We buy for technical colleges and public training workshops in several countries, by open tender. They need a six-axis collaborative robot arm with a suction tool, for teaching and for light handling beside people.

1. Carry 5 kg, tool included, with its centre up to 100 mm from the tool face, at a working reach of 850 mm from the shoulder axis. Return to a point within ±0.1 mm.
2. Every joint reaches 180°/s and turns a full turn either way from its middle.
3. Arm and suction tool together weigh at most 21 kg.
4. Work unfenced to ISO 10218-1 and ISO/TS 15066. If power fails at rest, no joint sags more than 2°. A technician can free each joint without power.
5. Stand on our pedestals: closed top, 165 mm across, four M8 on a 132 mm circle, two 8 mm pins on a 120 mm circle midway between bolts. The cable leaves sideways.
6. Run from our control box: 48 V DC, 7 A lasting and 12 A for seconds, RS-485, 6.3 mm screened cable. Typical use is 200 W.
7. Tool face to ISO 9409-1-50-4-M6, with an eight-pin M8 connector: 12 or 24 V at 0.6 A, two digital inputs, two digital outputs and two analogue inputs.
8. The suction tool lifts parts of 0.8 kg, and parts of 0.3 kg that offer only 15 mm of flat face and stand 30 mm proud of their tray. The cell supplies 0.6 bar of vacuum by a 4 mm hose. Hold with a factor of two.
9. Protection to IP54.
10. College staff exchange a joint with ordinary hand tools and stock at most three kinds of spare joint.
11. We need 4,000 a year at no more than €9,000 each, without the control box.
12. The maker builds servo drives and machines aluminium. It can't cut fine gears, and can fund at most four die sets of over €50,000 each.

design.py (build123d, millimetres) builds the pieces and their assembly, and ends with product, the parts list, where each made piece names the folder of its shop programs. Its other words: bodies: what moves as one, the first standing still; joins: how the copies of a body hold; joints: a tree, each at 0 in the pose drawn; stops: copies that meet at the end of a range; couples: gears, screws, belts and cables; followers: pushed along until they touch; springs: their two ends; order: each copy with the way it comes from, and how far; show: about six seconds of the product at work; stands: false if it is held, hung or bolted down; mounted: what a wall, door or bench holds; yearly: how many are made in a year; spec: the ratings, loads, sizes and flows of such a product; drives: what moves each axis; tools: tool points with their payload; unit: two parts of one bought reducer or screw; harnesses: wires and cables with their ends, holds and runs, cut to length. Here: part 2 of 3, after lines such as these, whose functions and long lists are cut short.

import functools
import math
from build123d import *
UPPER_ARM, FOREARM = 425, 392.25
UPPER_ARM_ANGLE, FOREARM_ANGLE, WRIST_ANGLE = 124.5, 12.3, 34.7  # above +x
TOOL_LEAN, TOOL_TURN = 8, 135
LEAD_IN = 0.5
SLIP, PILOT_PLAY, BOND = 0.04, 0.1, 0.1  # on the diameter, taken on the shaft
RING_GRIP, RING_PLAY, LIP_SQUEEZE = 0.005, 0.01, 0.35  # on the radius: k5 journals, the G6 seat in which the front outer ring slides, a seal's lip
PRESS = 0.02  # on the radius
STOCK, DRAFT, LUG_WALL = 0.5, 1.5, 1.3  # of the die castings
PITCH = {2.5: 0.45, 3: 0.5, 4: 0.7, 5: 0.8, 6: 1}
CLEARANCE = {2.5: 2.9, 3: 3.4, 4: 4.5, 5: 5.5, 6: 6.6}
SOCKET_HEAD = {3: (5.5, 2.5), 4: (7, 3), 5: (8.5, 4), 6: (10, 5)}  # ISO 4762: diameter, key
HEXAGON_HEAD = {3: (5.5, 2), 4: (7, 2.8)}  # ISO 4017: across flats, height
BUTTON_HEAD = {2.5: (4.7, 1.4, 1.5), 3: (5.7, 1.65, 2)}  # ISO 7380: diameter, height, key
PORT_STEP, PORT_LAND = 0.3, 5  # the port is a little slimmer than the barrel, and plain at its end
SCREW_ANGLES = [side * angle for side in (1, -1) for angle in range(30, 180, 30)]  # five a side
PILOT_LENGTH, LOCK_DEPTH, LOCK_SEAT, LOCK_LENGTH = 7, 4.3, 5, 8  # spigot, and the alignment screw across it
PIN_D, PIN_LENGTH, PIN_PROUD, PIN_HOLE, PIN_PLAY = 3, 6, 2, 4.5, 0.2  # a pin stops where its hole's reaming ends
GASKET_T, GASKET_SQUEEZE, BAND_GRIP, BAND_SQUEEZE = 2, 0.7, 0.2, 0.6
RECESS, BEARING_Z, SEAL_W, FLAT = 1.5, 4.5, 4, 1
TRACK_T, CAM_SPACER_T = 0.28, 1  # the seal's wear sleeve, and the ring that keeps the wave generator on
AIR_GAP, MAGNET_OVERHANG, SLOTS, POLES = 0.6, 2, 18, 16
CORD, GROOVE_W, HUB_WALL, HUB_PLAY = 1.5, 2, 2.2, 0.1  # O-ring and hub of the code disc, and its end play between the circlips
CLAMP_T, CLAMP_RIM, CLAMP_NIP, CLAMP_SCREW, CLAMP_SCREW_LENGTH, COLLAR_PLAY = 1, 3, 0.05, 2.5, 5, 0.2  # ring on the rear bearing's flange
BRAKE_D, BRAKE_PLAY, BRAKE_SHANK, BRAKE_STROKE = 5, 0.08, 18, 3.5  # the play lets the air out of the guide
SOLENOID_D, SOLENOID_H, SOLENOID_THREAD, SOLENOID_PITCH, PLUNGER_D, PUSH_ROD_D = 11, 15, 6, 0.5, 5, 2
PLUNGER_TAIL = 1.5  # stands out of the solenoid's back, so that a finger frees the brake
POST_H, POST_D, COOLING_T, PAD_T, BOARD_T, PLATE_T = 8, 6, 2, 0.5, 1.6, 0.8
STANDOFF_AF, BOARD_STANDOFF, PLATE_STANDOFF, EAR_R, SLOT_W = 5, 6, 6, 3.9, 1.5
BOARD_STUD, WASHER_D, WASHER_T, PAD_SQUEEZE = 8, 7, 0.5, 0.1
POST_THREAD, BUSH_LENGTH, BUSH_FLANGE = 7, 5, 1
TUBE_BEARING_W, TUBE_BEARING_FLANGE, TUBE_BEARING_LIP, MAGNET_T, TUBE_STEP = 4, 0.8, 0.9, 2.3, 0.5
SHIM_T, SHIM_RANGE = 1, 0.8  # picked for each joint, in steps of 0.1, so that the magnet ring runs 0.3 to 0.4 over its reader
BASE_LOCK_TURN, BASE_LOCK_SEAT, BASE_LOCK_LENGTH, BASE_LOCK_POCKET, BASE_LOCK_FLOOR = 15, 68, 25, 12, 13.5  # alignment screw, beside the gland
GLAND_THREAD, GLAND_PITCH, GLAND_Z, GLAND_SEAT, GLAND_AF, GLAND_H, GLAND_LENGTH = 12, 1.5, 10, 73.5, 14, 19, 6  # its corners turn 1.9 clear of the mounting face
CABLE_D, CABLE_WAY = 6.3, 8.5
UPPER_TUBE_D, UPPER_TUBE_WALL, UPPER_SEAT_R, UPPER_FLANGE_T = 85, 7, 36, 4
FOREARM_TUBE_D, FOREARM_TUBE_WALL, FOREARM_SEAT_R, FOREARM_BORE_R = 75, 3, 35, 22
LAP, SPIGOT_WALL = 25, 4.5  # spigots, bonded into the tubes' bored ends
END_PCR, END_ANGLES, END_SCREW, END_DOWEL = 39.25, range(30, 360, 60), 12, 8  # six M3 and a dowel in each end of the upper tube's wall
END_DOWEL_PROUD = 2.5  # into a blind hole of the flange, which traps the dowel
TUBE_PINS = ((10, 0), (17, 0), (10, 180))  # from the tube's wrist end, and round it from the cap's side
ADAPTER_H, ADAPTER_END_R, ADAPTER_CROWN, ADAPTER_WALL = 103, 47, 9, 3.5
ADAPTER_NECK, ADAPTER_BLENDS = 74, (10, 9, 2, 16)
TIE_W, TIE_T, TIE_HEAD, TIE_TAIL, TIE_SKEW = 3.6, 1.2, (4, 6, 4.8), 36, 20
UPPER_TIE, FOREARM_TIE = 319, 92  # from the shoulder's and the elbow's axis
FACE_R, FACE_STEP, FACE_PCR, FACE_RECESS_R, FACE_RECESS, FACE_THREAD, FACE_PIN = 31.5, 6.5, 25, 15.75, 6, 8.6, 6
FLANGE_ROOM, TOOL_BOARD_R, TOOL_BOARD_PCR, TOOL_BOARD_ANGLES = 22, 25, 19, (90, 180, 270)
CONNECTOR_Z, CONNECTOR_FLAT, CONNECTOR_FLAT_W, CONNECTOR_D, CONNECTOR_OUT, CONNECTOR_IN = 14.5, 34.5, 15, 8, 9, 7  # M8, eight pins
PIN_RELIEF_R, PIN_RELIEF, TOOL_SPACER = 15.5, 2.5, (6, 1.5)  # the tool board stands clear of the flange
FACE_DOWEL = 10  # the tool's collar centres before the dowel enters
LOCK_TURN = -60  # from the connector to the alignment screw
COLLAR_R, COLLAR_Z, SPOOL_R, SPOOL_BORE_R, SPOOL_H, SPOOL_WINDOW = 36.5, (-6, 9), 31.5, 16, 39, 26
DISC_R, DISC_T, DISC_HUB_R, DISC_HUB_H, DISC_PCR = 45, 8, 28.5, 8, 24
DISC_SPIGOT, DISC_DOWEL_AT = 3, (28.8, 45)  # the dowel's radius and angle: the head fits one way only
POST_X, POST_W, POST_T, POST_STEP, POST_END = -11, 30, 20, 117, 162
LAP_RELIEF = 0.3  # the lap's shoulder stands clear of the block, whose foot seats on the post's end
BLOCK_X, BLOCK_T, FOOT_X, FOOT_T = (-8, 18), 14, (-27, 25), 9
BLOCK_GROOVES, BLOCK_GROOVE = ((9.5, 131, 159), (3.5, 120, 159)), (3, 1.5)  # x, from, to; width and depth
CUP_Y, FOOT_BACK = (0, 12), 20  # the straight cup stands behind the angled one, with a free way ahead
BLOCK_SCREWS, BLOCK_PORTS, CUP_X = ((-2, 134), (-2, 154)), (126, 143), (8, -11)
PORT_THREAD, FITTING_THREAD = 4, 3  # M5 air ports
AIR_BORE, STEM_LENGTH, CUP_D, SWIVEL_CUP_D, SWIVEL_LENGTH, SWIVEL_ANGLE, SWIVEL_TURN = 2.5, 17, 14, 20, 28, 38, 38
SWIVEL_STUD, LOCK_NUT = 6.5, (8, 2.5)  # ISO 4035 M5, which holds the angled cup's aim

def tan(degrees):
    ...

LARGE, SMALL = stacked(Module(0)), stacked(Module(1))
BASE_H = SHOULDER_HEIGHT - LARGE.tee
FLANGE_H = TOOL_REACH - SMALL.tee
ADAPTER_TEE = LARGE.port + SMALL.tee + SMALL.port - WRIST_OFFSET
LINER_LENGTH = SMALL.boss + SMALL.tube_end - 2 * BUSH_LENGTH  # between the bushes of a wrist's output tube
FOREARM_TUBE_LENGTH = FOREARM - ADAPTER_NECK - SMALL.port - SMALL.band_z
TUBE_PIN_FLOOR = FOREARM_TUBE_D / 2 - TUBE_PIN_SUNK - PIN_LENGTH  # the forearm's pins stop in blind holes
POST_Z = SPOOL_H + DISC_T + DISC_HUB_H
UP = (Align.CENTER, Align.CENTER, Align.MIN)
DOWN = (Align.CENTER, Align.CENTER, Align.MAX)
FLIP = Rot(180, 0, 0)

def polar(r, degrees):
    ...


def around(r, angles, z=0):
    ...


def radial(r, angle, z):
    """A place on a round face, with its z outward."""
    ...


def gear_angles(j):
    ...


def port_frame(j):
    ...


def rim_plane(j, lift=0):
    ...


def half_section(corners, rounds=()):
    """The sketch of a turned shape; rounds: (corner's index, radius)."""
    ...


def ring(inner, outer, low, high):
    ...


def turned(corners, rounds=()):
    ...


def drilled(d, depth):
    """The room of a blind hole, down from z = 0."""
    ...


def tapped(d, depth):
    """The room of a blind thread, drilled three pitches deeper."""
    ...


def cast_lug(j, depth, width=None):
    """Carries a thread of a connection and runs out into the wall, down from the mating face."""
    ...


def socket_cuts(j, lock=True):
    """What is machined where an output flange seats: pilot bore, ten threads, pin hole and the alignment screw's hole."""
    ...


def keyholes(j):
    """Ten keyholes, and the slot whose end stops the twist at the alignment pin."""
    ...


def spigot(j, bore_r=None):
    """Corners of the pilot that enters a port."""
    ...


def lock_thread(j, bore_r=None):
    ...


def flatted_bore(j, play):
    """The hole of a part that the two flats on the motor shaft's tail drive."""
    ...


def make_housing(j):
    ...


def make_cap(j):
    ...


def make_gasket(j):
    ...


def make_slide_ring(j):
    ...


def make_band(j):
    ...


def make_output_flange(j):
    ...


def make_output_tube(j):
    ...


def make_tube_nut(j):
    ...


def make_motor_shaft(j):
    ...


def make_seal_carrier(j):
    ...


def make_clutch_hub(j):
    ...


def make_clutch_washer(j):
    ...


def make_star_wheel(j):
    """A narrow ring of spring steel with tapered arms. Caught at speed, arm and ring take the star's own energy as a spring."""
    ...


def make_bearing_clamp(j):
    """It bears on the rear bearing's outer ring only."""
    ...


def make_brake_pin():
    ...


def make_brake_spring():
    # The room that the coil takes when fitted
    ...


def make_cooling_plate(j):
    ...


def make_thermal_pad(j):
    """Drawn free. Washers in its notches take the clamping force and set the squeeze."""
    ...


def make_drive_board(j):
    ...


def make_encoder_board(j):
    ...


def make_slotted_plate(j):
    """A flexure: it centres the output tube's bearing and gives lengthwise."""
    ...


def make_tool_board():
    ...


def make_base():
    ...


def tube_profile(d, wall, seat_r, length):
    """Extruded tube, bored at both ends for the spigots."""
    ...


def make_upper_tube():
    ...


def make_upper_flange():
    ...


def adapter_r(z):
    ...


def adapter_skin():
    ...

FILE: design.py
@functools.cache
def adapter_room():
    ceiling, inward = ADAPTER_H - ADAPTER_WALL, LARGE.screw_r - LARGE.screw / 2 - LUG_WALL - LARGE.pilot_r + STOCK  # the lugs' tips are bored for the pilot
    with BuildPart() as room:
        revolve(half_section([(0, -STOCK), (adapter_r(0) - ADAPTER_WALL, -STOCK), (adapter_r(ceiling) - ADAPTER_WALL, ceiling), (0, ceiling + 2)], [(2, ADAPTER_CROWN - ADAPTER_WALL)]), Axis.Z)
        with Locations(*[spot * FLIP for spot in around(-inward, [0, *SCREW_ANGLES, 180])]):
            add(cast_lug(LARGE, ceiling + 5), mode=Mode.SUBTRACT)
    return room.part


def adapter_throat():
    r, length = FOREARM_SEAT_R - SPIGOT_WALL + 0.3, ADAPTER_NECK + LAP - 25
    return radial(ADAPTER_NECK + LAP, 0, ADAPTER_TEE) * turned([(0, -length), (r - length * tan(1), -length), (r, 0), (0, 0)])


def make_elbow_adapter():
    r = FOREARM_SEAT_R - BOND
    with BuildPart() as adapter:
        add(adapter_skin())
        add(adapter_room(), mode=Mode.SUBTRACT)
        add(adapter_throat(), mode=Mode.SUBTRACT)
        Cylinder(LARGE.r + 1, 2 * STOCK, align=DOWN, mode=Mode.SUBTRACT)
        with Locations(FLIP):
            add(socket_cuts(LARGE), mode=Mode.SUBTRACT)
        with Locations(radial(ADAPTER_NECK, 0, ADAPTER_TEE)):
            add(turned([(r, 0), (r + 5, 0), (r + 5, LAP), (r - LEAD_IN, LAP), (r, LAP - LEAD_IN)]), mode=Mode.SUBTRACT)
        with Locations((ADAPTER_NECK + LAP / 2, 0, ADAPTER_TEE + TUBE_PIN_FLOOR)):
            Cylinder((PIN_D + PIN_PLAY) / 2, PIN_LENGTH, align=UP, mode=Mode.SUBTRACT)
    return adapter.part


def forearm_pins():
    """(height, angle) of the pins in the forearm tube; the last one clocks the elbow adapter."""
    return [*TUBE_PINS, (FOREARM_TUBE_LENGTH - LAP / 2, 0)]


def make_forearm_tube():
    with BuildPart() as tube:
        revolve(half_section(tube_profile(FOREARM_TUBE_D, FOREARM_TUBE_WALL, FOREARM_SEAT_R, FOREARM_TUBE_LENGTH)), Axis.Z)
        with Locations(*[radial(FOREARM_TUBE_D / 2, angle, z) for z, angle in forearm_pins()]):
            Cylinder(PIN_D / 2, 2 * PIN_LENGTH, mode=Mode.SUBTRACT)
    return tube.part


def forearm_flange_profile():
    j, r = SMALL, FOREARM_SEAT_R
    return [*spigot(j, FOREARM_BORE_R), (j.nose_r, 0, 0.3), (j.nose_r, j.band_z), (r - BOND, j.band_z), (r - BOND, j.band_z + LAP, 1),
            (r - SPIGOT_WALL, j.band_z + LAP, LEAD_IN), (r - SPIGOT_WALL, j.band_z + 3), (FOREARM_BORE_R, j.band_z + 3, LEAD_IN)]


def make_forearm_flange():
    j = SMALL
    with BuildPart() as flange:
        revolve(half_section(forearm_flange_profile()), Axis.Z)
        revolve(half_section(ring(j.spline_r, j.r, j.flange_t, j.nose_z)), Axis.Z, mode=Mode.SUBTRACT)  # room for the screw heads and the spanner's jaws
        extrude(keyholes(j), j.flange_t, dir=(0, 0, 1), mode=Mode.SUBTRACT)
        add(lock_thread(j, FOREARM_BORE_R), mode=Mode.SUBTRACT)
        with Locations(*[radial(TUBE_PIN_FLOOR, angle, j.band_z + z) for z, angle in TUBE_PINS]):
            Cylinder((PIN_D + PIN_PLAY) / 2, PIN_LENGTH, align=UP, mode=Mode.SUBTRACT)
    return flange.part


def tool_flange_profile():
    j, step = SMALL, FLANGE_H - FACE_STEP
    return [(0, FLANGE_ROOM + PIN_RELIEF), (PIN_RELIEF_R, FLANGE_ROOM + PIN_RELIEF), (PIN_RELIEF_R, FLANGE_ROOM), (j.pilot_r, FLANGE_ROOM), (j.pilot_r, 0, LEAD_IN), (j.r, 0, 0.8),
            (j.r, step, 1), (FACE_R, step), (FACE_R, FLANGE_H, LEAD_IN), (FACE_RECESS_R, FLANGE_H, LEAD_IN), (FACE_RECESS_R, FLANGE_H - FACE_RECESS), (0, FLANGE_H - FACE_RECESS)]


def make_tool_flange():
    with BuildPart() as flange:
        revolve(half_section(tool_flange_profile()), Axis.Z)
        with Locations(Rot(0, 0, LOCK_TURN) * FLIP):
            add(socket_cuts(SMALL)[1:], mode=Mode.SUBTRACT)
        with Locations(*around(FACE_PCR, range(45, 360, 90), FLANGE_H)):
            add(tapped(6, FACE_THREAD), mode=Mode.SUBTRACT)
        with Locations((FACE_PCR, 0, FLANGE_H)):
            add(drilled(FACE_PIN, FACE_RECESS + 1), mode=Mode.SUBTRACT)
        with Locations(*[spot * FLIP for spot in around(TOOL_BOARD_PCR, TOOL_BOARD_ANGLES, FLANGE_ROOM)]):
            add(tapped(3, 6), mode=Mode.SUBTRACT)
        with Locations(radial(CONNECTOR_FLAT, 0, CONNECTOR_Z)):
            Box(CONNECTOR_FLAT_W, SMALL.r, 5, align=UP, mode=Mode.SUBTRACT)
            Cylinder(CONNECTOR_D / 2, CONNECTOR_IN + 1, align=DOWN, mode=Mode.SUBTRACT)
    return flange.part


# ---------------------------------------------------------------- suction tool
def tool_spool_profile():
    low, high = COLLAR_Z
    return [(SPOOL_BORE_R, 0), (FACE_R + PILOT_PLAY / 2, 0), (FACE_R + PILOT_PLAY / 2, low, LEAD_IN), (COLLAR_R, low, LEAD_IN), (COLLAR_R, high, 1),
            (SPOOL_R, high), (SPOOL_R, SPOOL_H, LEAD_IN), (SPOOL_BORE_R, SPOOL_H, LEAD_IN)]


def make_tool_spool():
    with BuildPart() as spool:
        revolve(half_section(tool_spool_profile()), Axis.Z)
        with BuildSketch(Plane.XY.offset(COLLAR_Z[1])):
            with PolarLocations(FACE_PCR + 12, 4):
                SlotCenterToCenter(20, SPOOL_WINDOW)
        extrude(amount=SPOOL_H, mode=Mode.SUBTRACT)
        with PolarLocations(FACE_PCR, 4):
            Hole(CLEARANCE[6] / 2)
        with Locations(*around(DISC_PCR, range(45, 360, 90), SPOOL_H)):
            add(tapped(4, 10.5), mode=Mode.SUBTRACT)
        with Locations(around(FACE_PCR, [TOOL_TURN])[0] * FLIP):
            add(drilled(FACE_PIN + 0.1, FACE_RECESS + 1), mode=Mode.SUBTRACT)
            Cone(FACE_PIN / 2 + 0.05, FACE_PIN / 2 + 0.05 + LEAD_IN, LEAD_IN, align=DOWN, mode=Mode.SUBTRACT)
        with Locations((*polar(*DISC_DOWEL_AT), SPOOL_H)):
            add(drilled(PIN_D, PIN_HOLE), mode=Mode.SUBTRACT)
    return spool.part


def tool_disc_profile():
    r, top = SPOOL_BORE_R - SLIP / 2, DISC_T + DISC_HUB_H
    return [(0, -DISC_SPIGOT), (r, -DISC_SPIGOT, LEAD_IN), (r, 0), (DISC_R, 0, 3), (DISC_R, DISC_T, LEAD_IN), (DISC_HUB_R, DISC_T), (DISC_HUB_R, top, LEAD_IN), (0, top)]


def post_screws():
    return [(POST_X + side * POST_W / 4, 0) for side in (1, -1)]


def make_tool_disc():
    with BuildPart() as disc:
        revolve(half_section(tool_disc_profile()), Axis.Z)
        with PolarLocations(DISC_PCR, 4, 45):
            Hole(CLEARANCE[4] / 2)
        with Locations(Pos(*polar(*DISC_DOWEL_AT)) * FLIP):
            add(drilled(PIN_D + 0.1, PIN_PROUD + 1), mode=Mode.SUBTRACT)
        with PolarLocations(DISC_R - 7, 4, rotate=False):  # for other fittings
            Hole(CLEARANCE[5] / 2)
        with Locations(*[Pos(x, y, -DISC_SPIGOT) * FLIP for x, y in post_screws()]):
            CounterBoreHole(CLEARANCE[5] / 2, 5, DISC_SPIGOT + DISC_T - 2)
    return disc.part


def make_tool_post():
    with BuildPart() as post:
        with Locations((POST_X, 0, POST_Z)):
            Box(POST_W, POST_T, POST_END - POST_Z, align=UP)
        with Locations((POST_X, BLOCK_T / 2 - 4, POST_STEP - LAP_RELIEF)):  # lap for the vacuum block
            Box(POST_W, POST_T, POST_END, align=(Align.CENTER, Align.MAX, Align.MIN), mode=Mode.SUBTRACT)
        with Locations(*[Pos(x, y, POST_Z) * FLIP for x, y in post_screws()]):
            add(tapped(5, 12), mode=Mode.SUBTRACT)
        with Locations(*[Pos(x, 0, z) * Rot(90, 0, 0) for x, z in BLOCK_SCREWS]):
            Hole(2)
    return post.part


def make_vacuum_block():
    """Drilled ways lead from the two side ports down to the angled cup, and two cross ways on to the straight one."""
    end = POST_END + FOOT_T
    with BuildPart() as block:
        with BuildSketch(Plane.XZ):
            Polygon((BLOCK_X[0], POST_STEP), (BLOCK_X[1], POST_STEP), (BLOCK_X[1], POST_END), (FOOT_X[1], POST_END), (FOOT_X[1], end),
                    (FOOT_X[0], end), (FOOT_X[0], POST_END), (BLOCK_X[0], POST_END), align=None)
        extrude(amount=BLOCK_T / 2, both=True)
        with Locations((FOOT_X[0], 0, POST_END)):
            Box(FOOT_X[1] - FOOT_X[0], FOOT_BACK, FOOT_T, align=Align.MIN)
        with BuildSketch(Plane.XZ.offset(BLOCK_T / 2)):
            for x, start, stop in BLOCK_GROOVES:
                SlotCenterPoint((x, (start + stop) / 2), (x, stop), BLOCK_GROOVE[0])
        extrude(amount=-BLOCK_GROOVE[1], mode=Mode.SUBTRACT)
        with Locations(*[Pos(x, 0, z) * Rot(90, 0, 0) for x, z in BLOCK_SCREWS]):
            Hole(CLEARANCE[4] / 2)
        for place, depth in air_ways():
            with Locations(place):
                add(drilled(5 - PITCH[5], depth), mode=Mode.SUBTRACT)
                Cylinder(2.5, PORT_THREAD, align=DOWN, mode=Mode.SUBTRACT)
    return block.part


def air_ways():
    """Mouth and depth of each way in the vacuum block; every mouth is tapped M5."""
    end = POST_END + FOOT_T
    sides = [(Pos(BLOCK_X[0], 0, z) * Rot(0, -90, 0), CUP_X[0] - BLOCK_X[0]) for z in BLOCK_PORTS]
    cross = (Pos(FOOT_X[0], 0, end - FOOT_T / 2 - 0.5) * Rot(0, -90, 0), CUP_X[0] - FOOT_X[0])
    back = (Pos(CUP_X[1], FOOT_BACK, cross[0].position.Z) * Rot(-90, 0, 0), FOOT_BACK)
    return [*sides, cross, (Pos(CUP_X[0], CUP_Y[0], end), end - BLOCK_PORTS[0] + 3), (Pos(CUP_X[1], CUP_Y[1], end), FOOT_T - 2.5), back]


# ---------------------------------------------------------------- bought parts
def make_circular_spline(j):
    low, high = j.hub_z, j.hub_z + j.spline_t
    with BuildPart() as spline:
        revolve(half_section([(j.recess_r, low), (j.spline_r, low), (j.spline_r, high), (j.mesh_r, high), (j.mesh_r, low + 2), (j.recess_r, low + 2)]), Axis.Z)
        with Locations(*around(j.inner_pcr, gear_angles(j))):
            Hole(CLEARANCE[j.screw] / 2)
    return spline.part


def make_flexspline(j):
    # Drawn round and without teeth
    r, wall, top, brim_r = j.mesh_r - 0.05, 0.4, j.seat - 0.4, j.race_r + 0.5
    with BuildPart() as hat:
        revolve(half_section([(r - wall, j.hub_z + 2), (r, j.hub_z + 2), (r, top - wall), (brim_r, top - wall), (brim_r, j.seat - j.brim), (j.gear_r - 0.2, j.seat - j.brim),
                              (j.gear_r - 0.2, j.seat, LEAD_IN), (brim_r, j.seat), (brim_r, top), (r - wall, top)]), Axis.Z)
        with Locations(*around(j.outer_pcr, gear_angles(j))):
            Hole(CLEARANCE[j.screw] / 2)
    return hat.part


def make_wave_generator(j):
    r, low, ball = j.mesh_r - 0.5, j.hub_z + 2.5, j.mesh_r / 6
    with BuildPart() as cam:
        with BuildSketch(Plane.XY.offset(low)):
            Ellipse(r, r - j.mesh_r / 50)
        extrude(amount=j.spline_t - 1)
        for z in (low, low + j.spline_t - 2):  # open sides of the flexible bearing
            revolve(half_section(ring(r - 1.6 - ball, r - 1.6, z, z + 1)), Axis.Z, mode=Mode.SUBTRACT)
        revolve(half_section(ring(0, j.cam_seat_r + 2, low, j.cam_z)), Axis.Z)
        with BuildSketch():
            Circle(j.cam_seat_r)
            split(bisect_by=Plane.YZ.offset(j.cam_seat_r - FLAT + 0.02), keep=Keep.BOTTOM)
        extrude(amount=j.cam_z, mode=Mode.SUBTRACT)
    return cam.part


def raceway(j, side):
    """The vee of the crossed roller bearing in its inner (-1) or outer (1) ring, upward."""
    middle, half, r = (j.race_z + j.seat - j.brim) / 2 + 1, j.roller / math.sqrt(2) + 0.03, j.race_r + side * 0.5
    return [(r, middle - half + 0.5), (j.race_r + side * half, middle), (r, middle + half - 0.5)]


def make_output_inner_ring(j):
    low, high = j.hub_z + j.spline_t, j.seat - j.brim - 0.5
    with BuildPart() as inner:
        revolve(half_section([(j.mesh_r + 1, low), (j.race_r - 0.5, low), *raceway(j, -1), (j.race_r - 0.5, high), (j.mesh_r + 1, high)]), Axis.Z)
        with Locations(*around(j.inner_pcr, gear_angles(j))):
            Cylinder(j.screw / 2, j.inner_length + 1.5, align=UP, mode=Mode.SUBTRACT)
    return inner.part


def make_output_outer_ring(j):
    low, high, r, outer_r = j.race_z, j.seat - j.brim, j.race_r + 0.5, j.gear_r - 0.01
    with BuildPart() as outer:
        revolve(half_section([(outer_r, low), (r + 2, low), (r + 2, low + 3), (r, low + 3), *raceway(j, 1), (r, high), (outer_r, high)]), Axis.Z)
        with Locations(*around(j.outer_pcr, gear_angles(j))):
            Hole(CLEARANCE[j.screw] / 2)
    return outer.part


def make_rollers(j):
    z = raceway(j, 1)[1][1]
    with BuildPart() as rollers:
        with Locations(*[around(j.race_r, [k * 360 / j.rollers], z)[0] * Rot(0, 45 if k % 2 else -45, 0) for k in range(j.rollers)]):
            Cylinder(j.roller / 2, j.roller - 0.2)
    return rollers.part


def make_lip_seal(inner, outer, width):
    with BuildPart() as seal:
        revolve(half_section([(inner + 0.6, 0), (outer, 0), (outer, width), (outer - 0.8, width), (outer - 0.8, 1), (inner + 1.2, 1), (inner + 0.7, width - 0.5), (inner - LIP_SQUEEZE, width - 0.5), (inner - LIP_SQUEEZE, width - 1.2)]), Axis.Z)
    return seal.part


def make_stator(j):
    with BuildPart() as stator:
        revolve(half_section([(j.gap_r, 0), (j.stator_r - SLIP / 2, 0), (j.stator_r - SLIP / 2, j.stack, 0.2), (j.gap_r, j.stack)]), Axis.Z)
        with PolarLocations(j.gap_r, SLOTS):
            Box(2.4, 1.2, j.stack, align=UP, mode=Mode.SUBTRACT)
    return stator.part


def make_windings(j):
    inner, outer = j.gap_r + 1.3, j.stator_r - j.bare
    with BuildPart() as windings:
        for root, tip in ((0, -j.winding), (j.stack, j.stack + j.winding)):
            revolve(half_section([(inner, root), (outer, root), (outer, tip, 1), (inner, tip, 1)]), Axis.Z)
            with Locations((0, 0, tip)), PolarLocations((inner + outer) / 2, SLOTS):
                Box(outer - inner + 2, 0.8, 1.5 * j.winding, mode=Mode.SUBTRACT)
    return windings.part


def make_rotor(j):
    r, length = j.gap_r - AIR_GAP, j.stack + 2 * MAGNET_OVERHANG
    with BuildPart() as rotor:
        revolve(half_section([(j.rotor_r, 0, 0.4), (r, 0), (r, length), (j.rotor_r, length)]), Axis.Z)
        with PolarLocations(r, POLES):
            Box(r - j.rotor_r, 0.5, length, align=UP, mode=Mode.SUBTRACT)
    return rotor.part


def make_inner_ring(bore_r, outer_r, width):
    r = bore_r + 0.3 * (outer_r - bore_r)
    with BuildPart() as inner:
        revolve(half_section([(bore_r, 0, 0.3), (r, 0), (r, width), (bore_r, width, 0.3)]), Axis.Z)
    return inner.part


def make_outer_ring(bore_r, outer_r, width, flange=0, flange_r=0):
    """A sealed ball bearing's outer ring, with balls and seals as one."""
    inner, lip = bore_r + 0.3 * (outer_r - bore_r) + 0.03, outer_r - 0.3 * (outer_r - bore_r)
    top = [(outer_r, width - flange), (flange_r, width - flange), (flange_r, width)] if flange else [(outer_r, width, 0.3)]
    with BuildPart() as outer:
        revolve(half_section([(inner, 0.3), (lip, 0.3), (lip, 0), (outer_r, 0, 0.3), *top, (lip, width), (lip, width - 0.3), (inner, width - 0.3)]), Axis.Z)
    return outer.part


def make_wave_washer(j):
    """Three waves, at the working height."""
    inner, outer, rise = j.wave_id / 2, j.bearing_r - 0.3, j.wave_h - j.wave_t
    heights = [0, 0, 0.5, 1, 1, 0.5] * 3
    sections = [Rot(0, 0, k * 20) * half_section(ring(inner, outer, h * rise, h * rise + j.wave_t)) for k, h in enumerate(heights)]
    with BuildPart() as washer:
        loft(sections[:10], ruled=True)
        loft(sections[9:] + sections[:1], ruled=True)
    return washer.part


def make_o_ring(j):
    with BuildPart() as o_ring:
        Torus(j.shaft_r - j.groove_depth + CORD / 2, CORD / 2)
    return o_ring.part


def make_code_wheel(j):
    """Its hub lies between the two circlips."""
    low, top, hub_r = j.clips[0] + j.clip_t + HUB_PLAY, j.clips[1], j.shaft_r + HUB_WALL
    with BuildPart() as wheel:
        revolve(half_section([(0, low), (hub_r, low), (hub_r, j.code_z), (j.disc_r, j.code_z), (j.disc_r, top), (0, top)]), Axis.Z)
        revolve(half_section([(0, low), (j.shaft_r + LEAD_IN, low), (j.shaft_r, low + LEAD_IN), (j.shaft_r, j.cord_z + GROOVE_W / 2), (0, j.cord_z + GROOVE_W / 2)]), Axis.Z, mode=Mode.SUBTRACT)
        extrude(flatted_bore(j, 0), top, mode=Mode.SUBTRACT)
    return wheel.part


def make_circlip(j):
    r, across = j.clip_groove_r, j.clip_gap / 2 + 0.4 * j.clip_lug
    with BuildPart() as clip:
        with BuildSketch():
            with Locations((0, 0.2 * j.clip_back)):
                Circle(r + 0.8 * j.clip_back)
            Rectangle(2 * across + 0.8 * j.clip_lug, 2 * r, align=(Align.CENTER, Align.MAX))
            Circle(r + j.clip_lug, mode=Mode.INTERSECT)
            Circle(r, mode=Mode.SUBTRACT)
            Rectangle(j.clip_gap, 2 * r, align=(Align.CENTER, Align.MAX), mode=Mode.SUBTRACT)
            with Locations(*[(side * across, -math.sqrt((r + 0.55 * j.clip_lug) ** 2 - across ** 2)) for side in (1, -1)]):
                Circle(0.2 * j.clip_lug, mode=Mode.SUBTRACT)
        extrude(amount=j.clip_t)
    return clip.part


def make_disc_spring(j):
    """At its fitted height."""
    inner, outer = (d / 2 for d in j.cone_d)
    with BuildPart() as spring:
        revolve(half_section([(inner, j.cone_fitted - j.cone_t), (outer, 0), (outer, j.cone_t), (inner, j.cone_fitted)]), Axis.Z)
    return spring.part


def make_plain_ring(inner, outer, height):
    """A washer, spacer or sleeve."""
    with BuildPart() as plain:
        Cylinder(outer, height, align=UP)
        Hole(inner)
    return plain.part


def make_wire_bush(j):
    """Covers a mouth of the output tube with a round lip."""
    r, bore = j.tube_bore_r, j.tube_bore_r - j.bush_wall
    with BuildPart() as bush:
        revolve(half_section([(bore, -BUSH_LENGTH), (r, -BUSH_LENGTH, 0.3), (r, 0), (j.tube_r + 1, 0), (j.tube_r + 1, BUSH_FLANGE), (bore, BUSH_FLANGE)], [(5, 1.5)]), Axis.Z)
    return bush.part


def make_magnet_ring(j):
    with BuildPart() as magnet:
        revolve(half_section([(j.tube_r + 0.01, 0, 0.15), (j.magnet_r, 0), (j.magnet_r, MAGNET_T - 0.5), (j.tube_r + 0.7, MAGNET_T - 0.5), (j.tube_r + 0.7, MAGNET_T), (j.tube_r + 0.01, MAGNET_T)]), Axis.Z)
    return magnet.part


def make_solenoid():
    r, rod = SOLENOID_D / 2, PUSH_ROD_D / 2 + 0.05
    with BuildPart() as solenoid:
        revolve(half_section([(rod, -COOLING_T), (SOLENOID_THREAD / 2, -COOLING_T), (SOLENOID_THREAD / 2, 0), (r, 0), (r, SOLENOID_H, LEAD_IN), (rod, SOLENOID_H),
                              (rod, SOLENOID_H - 0.8), (PLUNGER_D / 2 + 0.05, SOLENOID_H - 0.8), (PLUNGER_D / 2 + 0.05, 3), (rod, 3)]), Axis.Z)
    return solenoid.part


def make_plunger():
    """Drawn pulled in: the brake is off. Its rod only bears on the brake pin's head."""
    tip, top, tail, rod = -COOLING_T - BRAKE_STROKE, SOLENOID_H - BRAKE_STROKE - 0.8, SOLENOID_H + PLUNGER_TAIL, PUSH_ROD_D / 2
    with BuildPart() as plunger:
        revolve(half_section([(0, tip), (rod, tip, 0.2), (rod, 3), (PLUNGER_D / 2, 3), (PLUNGER_D / 2, top), (rod, top), (rod, tail, 0.2), (0, tail)]), Axis.Z)
    return plunger.part


def hexagon(across_flats, z=0, turn=30):
    with BuildSketch(Plane.XY.offset(z)) as section:
        RegularPolygon(across_flats / 2, 6, major_radius=False, rotation=turn)
    return section.sketch


def make_standoff(length, stud):
    with BuildPart() as standoff:
        extrude(hexagon(STANDOFF_AF), length)
        Cylinder(1.5, stud, align=DOWN)
        with Locations((0, 0, length)):
            Cylinder(1.5, min(length - 1, 7), align=DOWN, mode=Mode.SUBTRACT)
    return standoff.part


def make_lock_nut():
    with BuildPart() as nut:
        extrude(hexagon(LOCK_NUT[0]), LOCK_NUT[1])
        Hole(2.5)
    return nut.part


def shank(d, length):
    return [(0, -length), (d / 2, -length, 0.12 * d), (d / 2, 0)]


def make_cap_screw(d, length):
    head, key = SOCKET_HEAD[d]
    with BuildPart() as screw:
        revolve(half_section([*shank(d, length), (head / 2, 0), (head / 2, d, 0.1 * d), (0, d)]), Axis.Z)
        extrude(hexagon(key, d), -0.55 * d, mode=Mode.SUBTRACT)
    return screw.part


def make_connection_screw(j):
    """The thread is rolled after the washer is on, so that the washer stays up under the head."""
    across, height = HEXAGON_HEAD[j.screw]
    with BuildPart() as screw:
        revolve(half_section([*shank(j.screw, j.screw_length - j.washer_t), (j.washer / 2, 0), (j.washer / 2, j.washer_t), (0, j.washer_t)]), Axis.Z)
        extrude(hexagon(across, j.washer_t), height)
    return screw.part


def make_button_screw(d, length):
    head, height, key = BUTTON_HEAD[d]
    with BuildPart() as screw:
        revolve(half_section([*shank(d, length), (head / 2, 0), (head / 2, 0.3), (head / 2 - 0.7, height - 0.4), (key * 0.65, height), (0, height)]), Axis.Z)
        extrude(hexagon(key, height), -1.1, mode=Mode.SUBTRACT)
    return screw.part


def make_plug_screw():
    with BuildPart() as screw:
        revolve(half_section([*shank(5, FITTING_THREAD), (0, 0)]), Axis.Z)
        extrude(hexagon(2.5), -2, mode=Mode.SUBTRACT)
    return screw.part


def make_dowel(d, length):
    with BuildPart() as dowel:
        revolve(half_section([(0, 0), (d / 2, 0, 0.3), (d / 2, length, 0.3), (0, length)]), Axis.Z)
    return dowel.part


def make_gland():
    with BuildPart() as gland:
        revolve(half_section([(0, -GLAND_LENGTH), (GLAND_THREAD / 2, -GLAND_LENGTH), (GLAND_THREAD / 2, GLAND_H), (0, GLAND_H)], [(2, 2.5)]), Axis.Z)
        extrude(hexagon(GLAND_AF), 4.5)
        extrude(hexagon(GLAND_AF, 7.5), 8)
        Hole(CABLE_D / 2)
    return gland.part

def make_tool_connector():
    r = CONNECTOR_D / 2
    with BuildPart() as connector:
        revolve(half_section([(0, -CONNECTOR_IN), (r, -CONNECTOR_IN), (r, 0), (r + 1.2, 0), (r + 1.2, 1.2), (r, 1.2), (r, CONNECTOR_OUT, 0.4), (r - 1, CONNECTOR_OUT), (r - 1, 3), (0, 3)]), Axis.Z)
        with Locations((0, 0, 3), *around(1.9, [k * 360 / 7 for k in range(7)], 3)):
            Cylinder(0.3, CONNECTOR_OUT - 4, align=UP)
    return connector.part


def make_air_fitting(length, bore):
    """A push-in fitting or a check valve with an M5 stud."""
    with BuildPart() as fitting:
        revolve(half_section([*shank(5, FITTING_THREAD), (4, 0), (4, length - 3), (3, length - 3), (3, length - 1.5), (4, length - 1.5), (4, length), (0, length)]), Axis.Z)
        extrude(hexagon(8.5), 5)
        Hole(AIR_BORE / 2, length - 5)
        if bore:
            with Locations((0, 0, length)):
                Hole(bore / 2, length - 5)
    return fitting.part


def make_cup_stem():
    with BuildPart() as stem:
        revolve(half_section([*shank(5, FITTING_THREAD), (4, 0), (4, 5), (6.5, 5), (6.5, 8), (4, 8), (4, STEM_LENGTH), (2.5, STEM_LENGTH), (2.5, STEM_LENGTH - 5), (0, STEM_LENGTH - 5)]), Axis.Z)
        extrude(hexagon(9), 4)
        Hole(AIR_BORE / 2)
    return stem.part


def cup_section(d, start, end):
    r = AIR_BORE / 2
    return [(r, start), (3.5, start), (3.5, end - 5), (d / 2, end - 2.5), (d / 2, end), (d / 2 - 0.8, end), (r, end - 3)]


def make_suction_cup():
    with BuildPart() as cup:
        revolve(half_section(ring(AIR_BORE / 2, 2.5, -FITTING_THREAD, 0)), Axis.Z)
        revolve(half_section(cup_section(CUP_D, 0, 9)), Axis.Z)
    return cup.part


def make_angled_cup():
    knee = Pos(0, 0, 2) * Rot(0, -SWIVEL_ANGLE, 0)
    with BuildPart() as cup:
        with Locations(knee):
            Sphere(4.2)
            add(turned(cup_section(SWIVEL_CUP_D, 0, SWIVEL_LENGTH)))
        split(bisect_by=Plane.XY)
        Cylinder(2.5, SWIVEL_STUD, align=DOWN)
        with Locations((0, 0, 3)):
            Cylinder(AIR_BORE / 2 + 0.2, SWIVEL_STUD + 3, align=DOWN, mode=Mode.SUBTRACT)
        with Locations(knee):
            Cylinder(AIR_BORE / 2, SWIVEL_LENGTH, align=UP, mode=Mode.SUBTRACT)
    return cup.part


def make_cable_tie(r, tail=False):
    with BuildPart() as tie:
        revolve(half_section(ring(r, r + TIE_T, -TIE_W / 2, TIE_W / 2)), Axis.Z)
        with Locations((r + 0.5, 0)):
            Box(*TIE_HEAD, align=(Align.MIN, Align.CENTER, Align.CENTER))
        if tail:
            with Locations(Pos(r + 2 * TIE_T, 0) * Rot(-TIE_SKEW, 0, 0)):
                Box(TIE_T, TIE_TAIL, TIE_W, align=(Align.CENTER, Align.MAX, Align.CENTER))
    return tie.part


# ---------------------------------------------------------------- where everything stands
BASE_AT = Rot(0, 0, 90)
J1 = Pos(0, 0, BASE_H) * Rot(0, 0, -90)
J2 = J1 * port_frame(LARGE) * Rot(0, 0, UPPER_ARM_ANGLE - 90)
J3 = J2 * Pos(UPPER_ARM, 0, 0) * Rot(0, 0, 180)
ADAPTER_AT = J3 * Rot(0, 0, FOREARM_ANGLE - UPPER_ARM_ANGLE - 180) * FLIP
J4 = ADAPTER_AT * Pos(FOREARM, 0, ADAPTER_TEE - SMALL.tee) * Rot(0, 0, 180)
J5 = J4 * Rot(0, 0, FOREARM_ANGLE - WRIST_ANGLE) * port_frame(SMALL).inverse()
J6 = J5 * Rot(0, 0, TOOL_LEAN - 90) * port_frame(SMALL).inverse()
TOOL_AT = J6 * FLIP * Pos(0, 0, FLANGE_H)
FLANGE_AT = J6 * FLIP * Rot(0, 0, TOOL_TURN)
BLOCK_AT = TOOL_AT * Pos(0, -4, 0)
AIR_MOUTHS = [BLOCK_AT * place for place, depth in air_ways()]
TOOL_BOARD_AT = FLANGE_AT * Pos(0, 0, FLANGE_ROOM - TOOL_SPACER[1]) * FLIP
ANGLED_CUP_AT = AIR_MOUTHS[3] * Pos(0, 0, STEM_LENGTH + LOCK_NUT[1]) * Rot(0, 0, SWIVEL_TURN)

AXES = ["base", "shoulder", "elbow", "wrist 1", "wrist 2", "wrist 3"]
LINKS = ["foot", "shoulder link", "upper arm", "forearm", "wrist link 1", "wrist link 2", "tool"]
SIZES = [LARGE] * 3 + [SMALL] * 3
HOUSINGS = [J1, J2, J3, J4, J5, J6]
OUTPUTS = [Pos(0, 0, BASE_H) * BASE_AT * Rot(0, 0, BASE_LOCK_TURN), J1 * port_frame(LARGE), ADAPTER_AT * FLIP, J5 * port_frame(SMALL), J6 * port_frame(SMALL), FLANGE_AT * Rot(0, 0, LOCK_TURN) * FLIP]
UPPER_ENDS = [J2 * port_frame(LARGE), J3 * port_frame(LARGE)]
FOREARM_END = J4 * port_frame(SMALL)
CONNECTIONS = [*OUTPUTS, FOREARM_END, *UPPER_ENDS]


def placed(piece, frames, spots=(Location(),), z=0):
    return [frame * Pos(0, 0, z) * spot * piece for frame in frames for spot in spots]


def in_modules(piece, spots):
    """Copies of a piece that both sizes of module share."""
    return [frame * spot * piece for frame, j in zip(HOUSINGS, SIZES) for spot in spots(j)]


def posts(j, z):
    return around(j.post_r, j.post_angles, z)


def brake(j, z):
    return around(j.brake_r, [j.brake_angle], z)


def gear_screws(j, r, z):
    return [spot * FLIP for spot in around(r, gear_angles(j), z)]


if __name__ == "__main__":
    L, S = LARGE, SMALL
    large, small, large_out, small_out = HOUSINGS[:3], HOUSINGS[3:], OUTPUTS[:3], OUTPUTS[3:]
    assembly = Compound(children=[
        BASE_AT * make_base(),  # Base-1
        BASE_AT * radial(GLAND_SEAT, 0, GLAND_Z) * make_gland(),  # Cable gland-1
        OUTPUTS[0] * radial(BASE_LOCK_SEAT, 0, -LOCK_DEPTH) * make_cap_screw(3, BASE_LOCK_LENGTH),  # Base alignment screw-1
        *placed(make_housing(L), large),  # Large housing
        *placed(make_cap(L), large),  # Large cap
        *placed(make_gasket(L), large, [Location(rim_plane(L, -GASKET_SQUEEZE / 2))]),  # Large gasket
        *placed(make_slide_ring(L), large),  # Large slide ring
        *placed(make_band(L), large),  # Large band
        *placed(make_output_flange(L), large_out),  # Large output flange
        *placed(make_output_tube(L), large_out),  # Large output tube
        *placed(make_connection_screw(L), large_out, around(L.screw_r, SCREW_ANGLES, L.flange_t)),  # Large connection screw
        *placed(make_cap_screw(L.screw, L.inner_length), large_out, gear_screws(L, L.inner_pcr, 0)),  # Large flange screw
        *placed(make_cap_screw(L.screw, L.outer_length), large, gear_screws(L, L.outer_pcr, L.race_z)),  # Large gear screw
        *placed(make_circular_spline(L), large_out),  # Large circular spline
        *placed(make_flexspline(L), large),  # Large flexspline
        *placed(make_wave_generator(L), large),  # Large wave generator
        *placed(make_output_inner_ring(L), large_out),  # Large output bearing inner ring
        *placed(make_output_outer_ring(L), large),  # Large output bearing outer ring
        *placed(make_rollers(L), large),  # Large crossed rollers
        *placed(make_lip_seal(L.race_r - 0.5, L.race_r + 2.5, 3), large, z=L.race_z),  # Large output seal
        *placed(make_seal_carrier(L), large),  # Large seal carrier
        *placed(make_lip_seal(L.seal_r + TRACK_T, L.seal_od / 2, SEAL_W), large, [FLIP], L.seat),  # Large shaft seal
        *placed(make_plain_ring(L.seal_r - PRESS / 2, L.seal_r + TRACK_T, L.track_w), large, z=L.stack_z - MAGNET_OVERHANG - 1.5 - L.track_w),  # Large seal sleeve
        *placed(make_plain_ring(L.shaft_r + SLIP, L.cam_seat_r + 1, CAM_SPACER_T), large, z=BEARING_Z + L.bearing_w),  # Large cam spacer
        *placed(make_stator(L), large, z=L.stack_z),  # Large stator
        *placed(make_windings(L), large, z=L.stack_z),  # Large windings
        *placed(make_rotor(L), large, z=L.stack_z - MAGNET_OVERHANG),  # Large rotor
        *placed(make_motor_shaft(L), large),  # Large motor shaft
        *placed(make_inner_ring(L.shaft_r, L.bearing_r, L.bearing_w), large, z=BEARING_Z),  # Large shaft bearing inner ring
        *placed(make_outer_ring(L.shaft_r, L.bearing_r, L.bearing_w), large, z=BEARING_Z),  # Large shaft bearing outer ring
        *placed(make_wave_washer(L), large_out, z=L.wave_z),  # Large wave washer
        *placed(make_inner_ring(L.shaft_r, L.bearing_r, L.bearing_w), large, z=L.rear_z),  # Large locating bearing inner ring
        *placed(make_outer_ring(L.shaft_r, L.bearing_r, L.bearing_w, L.collar_t, L.collar_r), large, z=L.rear_z),  # Large locating bearing outer ring
        *placed(make_bearing_clamp(L), large, z=L.tail_z),  # Large bearing clamp
        *placed(make_clutch_hub(L), large),  # Large clutch hub
        *placed(make_star_wheel(L), large, [Rot(0, 0, L.brake_angle)], L.star_z),  # Large star wheel
        *placed(make_clutch_washer(L), large, z=L.star_z + L.star_t),  # Large clutch washer
        *placed(make_disc_spring(L), large, z=L.cone_z),  # Large clutch spring
        *placed(make_circlip(L), large, [Pos(0, 0, z) * Rot(0, 0, 180 * k) for k, z in enumerate(L.clips)]),  # Large circlip
        *placed(make_cooling_plate(L), large, z=L.cooling_z),  # Large cooling plate
        *placed(make_thermal_pad(L), large, z=L.cooling_z + COOLING_T),  # Large thermal pad
        *placed(make_drive_board(L), large, z=L.board_z),  # Large drive board
        *placed(make_code_wheel(L), large),  # Large encoder disc
        *placed(make_encoder_board(L), large, z=L.reader_z),  # Large encoder board
        *placed(make_plain_ring(L.tube_r + SLIP / 2, L.shim_r, SHIM_T), large_out, z=L.shim_z),  # Large encoder shim
        *placed(make_magnet_ring(L), large_out, z=L.steady_z - MAGNET_T),  # Large encoder ring
        *placed(make_inner_ring(L.tube_r, L.tube_bearing_r, TUBE_BEARING_W), large_out, z=L.steady_z),  # Large tube bearing inner ring
        *placed(make_outer_ring(L.tube_r, L.tube_bearing_r, TUBE_BEARING_W, TUBE_BEARING_FLANGE, L.tube_bearing_r + TUBE_BEARING_LIP), large, z=L.steady_z),  # Large tube bearing outer ring
        *placed(make_slotted_plate(L), large, z=L.plate_z),  # Large slotted plate
        *placed(make_tube_nut(L), large_out, z=L.steady_z + TUBE_BEARING_W),  # Large tube nut
        *placed(make_o_ring(L), large, z=L.cord_z),  # Large hub O-ring
        *placed(make_wire_bush(L), large_out, [Pos(0, 0, -L.boss) * FLIP, Pos(0, 0, L.tube_end)]),  # Large wire bush
        *placed(make_standoff(L.cap_standoff, 5), large, posts(L, L.plate_z + PLATE_T)),  # Large cap standoff
        *placed(make_housing(S), small),  # Small housing
        *placed(make_cap(S), small),  # Small cap
        *placed(make_gasket(S), small, [Location(rim_plane(S, -GASKET_SQUEEZE / 2))]),  # Small gasket
        *placed(make_slide_ring(S), [*small, FOREARM_END]),  # Small slide ring
        *placed(make_band(S), [*small, FOREARM_END]),  # Small band
        *placed(make_output_flange(S), small_out),  # Small output flange
        *placed(make_output_tube(S), small_out),  # Small output tube
        *placed(make_connection_screw(S), [*small_out, FOREARM_END], around(S.screw_r, SCREW_ANGLES, S.flange_t)),  # Small connection screw
        *placed(make_cap_screw(S.screw, S.inner_length), small_out, gear_screws(S, S.inner_pcr, 0)),  # Small flange screw
        *placed(make_cap_screw(S.screw, S.outer_length), small, gear_screws(S, S.outer_pcr, S.race_z)),  # Small gear screw
        *placed(make_circular_spline(S), small_out),  # Small circular spline
        *placed(make_flexspline(S), small),  # Small flexspline
        *placed(make_wave_generator(S), small),  # Small wave generator
        *placed(make_output_inner_ring(S), small_out),  # Small output bearing inner ring
        *placed(make_output_outer_ring(S), small),  # Small output bearing outer ring
        *placed(make_rollers(S), small),  # Small crossed rollers
        *placed(make_lip_seal(S.race_r - 0.5, S.race_r + 2.5, 3), small, z=S.race_z),  # Small output seal
        *placed(make_seal_carrier(S), small),  # Small seal carrier
        *placed(make_lip_seal(S.seal_r + TRACK_T, S.seal_od / 2, SEAL_W), small, [FLIP], S.seat),  # Small shaft seal
        *placed(make_plain_ring(S.seal_r - PRESS / 2, S.seal_r + TRACK_T, S.track_w), small, z=S.stack_z - MAGNET_OVERHANG - 1.5 - S.track_w),  # Small seal sleeve
        *placed(make_plain_ring(S.shaft_r + SLIP, S.cam_seat_r + 1, CAM_SPACER_T), small, z=BEARING_Z + S.bearing_w),  # Small cam spacer
        *placed(make_stator(S), small, z=S.stack_z),  # Small stator
        *placed(make_windings(S), small, z=S.stack_z),  # Small windings
        *placed(make_rotor(S), small, z=S.stack_z - MAGNET_OVERHANG),  # Small rotor
        *placed(make_motor_shaft(S), small),  # Small motor shaft
        *placed(make_inner_ring(S.shaft_r, S.bearing_r, S.bearing_w), small, z=BEARING_Z),  # Small shaft bearing inner ring
        *placed(make_outer_ring(S.shaft_r, S.bearing_r, S.bearing_w), small, z=BEARING_Z),  # Small shaft bearing outer ring
        *placed(make_wave_washer(S), small_out, z=S.wave_z),  # Small wave washer
        *placed(make_inner_ring(S.shaft_r, S.bearing_r, S.bearing_w), small, z=S.rear_z),  # Small locating bearing inner ring
        *placed(make_outer_ring(S.shaft_r, S.bearing_r, S.bearing_w, S.collar_t, S.collar_r), small, z=S.rear_z),  # Small locating bearing outer ring
        *placed(make_bearing_clamp(S), small, z=S.tail_z),  # Small bearing clamp
        *placed(make_clutch_hub(S), small),  # Small clutch hub
        *placed(make_star_wheel(S), small, [Rot(0, 0, S.brake_angle)], S.star_z),  # Small star wheel
        *placed(make_clutch_washer(S), small, z=S.star_z + S.star_t),  # Small clutch washer
        *placed(make_disc_spring(S), small, z=S.cone_z),  # Small clutch spring
        *placed(make_circlip(S), small, [Pos(0, 0, z) * Rot(0, 0, 180 * k) for k, z in enumerate(S.clips)]),  # Small circlip
        *placed(make_cooling_plate(S), small, z=S.cooling_z),  # Small cooling plate
        *placed(make_thermal_pad(S), small, z=S.cooling_z + COOLING_T),  # Small thermal pad
        *placed(make_drive_board(S), small, z=S.board_z),  # Small drive board
        *placed(make_code_wheel(S), small),  # Small encoder disc
        *placed(make_encoder_board(S), small, z=S.reader_z),  # Small encoder board
        *placed(make_plain_ring(S.tube_r + SLIP / 2, S.shim_r, SHIM_T), small_out, z=S.shim_z),  # Small encoder shim
        *placed(make_magnet_ring(S), small_out, z=S.steady_z - MAGNET_T),  # Small encoder ring
        *placed(make_inner_ring(S.tube_r, S.tube_bearing_r, TUBE_BEARING_W), small_out, z=S.steady_z),  # Small tube bearing inner ring
        *placed(make_outer_ring(S.tube_r, S.tube_bearing_r, TUBE_BEARING_W, TUBE_BEARING_FLANGE, S.tube_bearing_r + TUBE_BEARING_LIP), small, z=S.steady_z),  # Small tube bearing outer ring
        *placed(make_slotted_plate(S), small, z=S.plate_z),  # Small slotted plate
        *placed(make_tube_nut(S), small_out, z=S.steady_z + TUBE_BEARING_W),  # Small tube nut
        *placed(make_o_ring(S), small, z=S.cord_z),  # Small hub O-ring
        *placed(make_wire_bush(S), small_out, [Pos(0, 0, -S.boss) * FLIP, Pos(0, 0, S.tube_end)]),  # Small wire bush
        *placed(make_plain_ring(S.tube_bore_r - S.bush_wall, S.tube_bore_r - SLIP / 2, LINER_LENGTH), small_out, z=BUSH_LENGTH - S.boss),  # Small tube liner
        *placed(make_standoff(S.cap_standoff, 5), small, posts(S, S.plate_z + PLATE_T)),  # Small cap standoff
        *in_modules(make_button_screw(CLAMP_SCREW, CLAMP_SCREW_LENGTH), lambda j: around(j.clamp_pcr, j.post_angles, j.tail_z + CLAMP_T)),  # Clamp screw
        *in_modules(make_brake_spring(), lambda j: brake(j, j.spring_z)),  # Brake spring
        *in_modules(make_brake_pin(), lambda j: brake(j, j.pin_z)),  # Brake pin
        *in_modules(make_solenoid(), lambda j: brake(j, j.cooling_z + COOLING_T)),  # Brake solenoid
        *in_modules(make_plunger(), lambda j: brake(j, j.cooling_z + COOLING_T)),  # Solenoid plunger
        *in_modules(make_plain_ring(1.6, WASHER_D / 2, WASHER_T), lambda j: posts(j, j.cooling_z + COOLING_T)),  # Board washer
        *in_modules(make_standoff(BOARD_STANDOFF, BOARD_STUD), lambda j: posts(j, j.board_z + BOARD_T)),  # Board standoff
        *in_modules(make_standoff(PLATE_STANDOFF, 6), lambda j: posts(j, j.reader_z + BOARD_T)),  # Plate standoff
        *in_modules(make_button_screw(3, 6), lambda j: posts(j, j.cap_seat + j.cap_wall)),  # Cap screw
        *placed(make_dowel(PIN_D, PIN_LENGTH), CONNECTIONS[:3], [Pos(-L.screw_r, 0)], PIN_PROUD - PIN_LENGTH),  # Alignment pin
        *placed(make_dowel(PIN_D, PIN_LENGTH), CONNECTIONS[3:7], [Pos(-S.screw_r, 0)], PIN_PROUD - PIN_LENGTH),  # Alignment pin
        *placed(make_dowel(PIN_D, PIN_LENGTH), UPPER_ENDS, [Pos(-L.screw_r, 0)], PIN_PROUD - PIN_LENGTH),  # Alignment pin
        *placed(make_cap_screw(3, LOCK_LENGTH), CONNECTIONS[1:3], [radial(L.pilot_r + LOCK_SEAT, 0, -LOCK_DEPTH)]),  # Alignment screw
        *placed(make_cap_screw(3, LOCK_LENGTH), CONNECTIONS[3:7], [radial(S.pilot_r + LOCK_SEAT, 0, -LOCK_DEPTH)]),  # Alignment screw
        *placed(make_cap_screw(3, LOCK_LENGTH), UPPER_ENDS, [radial(L.pilot_r + LOCK_SEAT, 0, -LOCK_DEPTH)]),  # Alignment screw
        UPPER_ENDS[0] * Pos(0, 0, UPPER_FLANGE_T) * make_upper_tube(),  # Upper tube-1
        *placed(make_upper_flange(), UPPER_ENDS),  # Upper flange
        *placed(make_connection_screw(L), UPPER_ENDS, around(L.screw_r, SCREW_ANGLES, UPPER_FLANGE_T)),  # Upper flange screw
        *placed(make_cap_screw(3, END_SCREW), UPPER_ENDS, [spot * FLIP for spot in around(END_PCR, END_ANGLES)]),  # Upper tube screw
        *placed(make_dowel(PIN_D, END_DOWEL), UPPER_ENDS, [Pos(END_PCR, 0)], UPPER_FLANGE_T - END_DOWEL_PROUD),  # Upper tube dowel
        ADAPTER_AT * make_elbow_adapter(),  # Elbow adapter-1
        FOREARM_END * Pos(0, 0, S.band_z) * make_forearm_tube(),  # Forearm tube-1
        FOREARM_END * make_forearm_flange(),  # Forearm flange-1
        *placed(make_dowel(PIN_D, PIN_LENGTH), [FOREARM_END], [radial(TUBE_PIN_FLOOR, angle, z) for z, angle in forearm_pins()], S.band_z),  # Tube pin
        FLANGE_AT * make_tool_flange(),  # Tool flange-1
        FLANGE_AT * radial(CONNECTOR_FLAT, 0, CONNECTOR_Z) * make_tool_connector(),  # Tool connector-1
        TOOL_BOARD_AT * make_tool_board(),  # Tool board-1
        *placed(make_plain_ring(1.6, TOOL_SPACER[0] / 2, TOOL_SPACER[1]), [TOOL_BOARD_AT], around(TOOL_BOARD_PCR, TOOL_BOARD_ANGLES, -TOOL_SPACER[1])),  # Tool board spacer
        *placed(make_button_screw(3, 8), [TOOL_BOARD_AT], around(TOOL_BOARD_PCR, TOOL_BOARD_ANGLES, BOARD_T)),  # Tool board screw
        FLANGE_AT * Pos(FACE_PCR, 0, FLANGE_H - FACE_RECESS) * make_dowel(FACE_PIN, FACE_DOWEL),  # Tool dowel-1
        TOOL_AT * make_tool_spool(),  # Tool spool-1
        *placed(make_cap_screw(6, 16), [TOOL_AT], around(FACE_PCR, range(0, 360, 90), COLLAR_Z[1])),  # Spool screw
        TOOL_AT * Pos(0, 0, SPOOL_H) * make_tool_disc(),  # Tool disc-1
        TOOL_AT * Pos(*polar(*DISC_DOWEL_AT), SPOOL_H + PIN_PROUD - PIN_LENGTH) * make_dowel(PIN_D, PIN_LENGTH),  # Disc dowel-1
        *placed(make_cap_screw(4, 25), [TOOL_AT], around(DISC_PCR, range(45, 360, 90), POST_Z)),  # Disc screw
        TOOL_AT * make_tool_post(),  # Tool post-1
        *placed(make_cap_screw(5, 20), [TOOL_AT], [Pos(x, y) * FLIP for x, y in post_screws()], SPOOL_H + DISC_T - 2),  # Post screw
        BLOCK_AT * make_vacuum_block(),  # Vacuum block-1
        *placed(make_cap_screw(4, 20), [BLOCK_AT], [Pos(x, -BLOCK_T / 2, z) * Rot(90, 0, 0) for x, z in BLOCK_SCREWS]),  # Block screw
        AIR_MOUTHS[0] * make_air_fitting(20, 4),  # Vacuum fitting-1
        AIR_MOUTHS[1] * make_air_fitting(19, 0),  # Relief valve-1
        *placed(make_plug_screw(), AIR_MOUTHS[2::3]),  # Plug screw
        *placed(make_cup_stem(), AIR_MOUTHS[3:5]),  # Cup stem
        AIR_MOUTHS[3] * Pos(0, 0, STEM_LENGTH) * make_lock_nut(),  # Cup lock nut-1
        ANGLED_CUP_AT * make_angled_cup(),  # Angled suction cup-1
        AIR_MOUTHS[4] * Pos(0, 0, STEM_LENGTH) * make_suction_cup(),  # Suction cup-1
        UPPER_ENDS[0] * Pos(0, 0, UPPER_TIE - L.port) * Rot(0, 0, 20) * make_cable_tie(UPPER_TUBE_D / 2),  # Upper arm tie-1
        FOREARM_END * Pos(0, 0, FOREARM - S.port - FOREARM_TIE) * Rot(0, 0, 180) * make_cable_tie(FOREARM_TUBE_D / 2, tail=True),  # Forearm tie-1
        OUTPUTS[4] * Pos(0, 0, -PORT_LAND / 2) * Rot(0, 0, 65) * make_cable_tie(S.port_r),  # Wrist tie-1
    ])


# ---------------------------------------------------------------- the product
def point(frame, x=0, y=0, z=0):
    return [round(v, 3) for v in (frame * Pos(x, y, z)).position]


def way(frame, x=0, y=0, z=0):
    return [round(v, 6) for v in (frame * Pos(x, y, z)).position - frame.position]


def numbered(piece, count, batch=0):
    return [f"{piece}-{batch * count + n + 1}" for n in range(count)]


def own(k, piece, count=1):
    """The copies of a piece in module k; one name if there is one."""
    names = numbered(f"{SIZES[k].name} {piece}", count, k % 3)
    return names if count > 1 else names[0]


def on_posts(k, piece):
    first = sum(len(j.post_angles) for j in SIZES[:k])
    return [f"{piece}-{first + n + 1}" for n in range(len(SIZES[k].post_angles))]


def thread(male, d, start, end, at=(0, 0), pitch=None):
    return {"male": male, "d": d, "pitch": pitch or PITCH[d], "from": [*at, start], "to": [*at, end]}


def made(name, material, finish, **more):
    return {name: {"folder": name.lower().replace(" ", "_"), "material": material, "finish": finish, **more}}


def bought(name, material, finish, grams, **more):
    return {"bought": name, "material": material, "finish": finish, "grams": grams, **more}


def standoff(length, stud):
    return bought(f"male-female hexagon standoff M3 x {length} + {stud}, 5 across flats, brass", "brass", "nickel", round(0.14 * length + 0.05 * stud, 1),
                  threads=[thread(True, 3, 0, -stud), thread(False, 3, length, length - min(length - 1, 7))])


def connection_screw(j):
    return bought(f"hexagon screw with captive washer ISO 10644 M{j.screw} x {j.screw_length}, 8.8, small washer {j.washer} x {j.washer_t}", "steel", "zinc steel", 2 if j is LARGE else 0.8,
                  threads=[thread(True, j.screw, 0, j.washer_t - j.screw_length)])


GREY, BLUE, BRIGHT, BAR = "#929497 paint", "#a9d0e8 plastic", "aluminium", "aluminium 6061-T6"
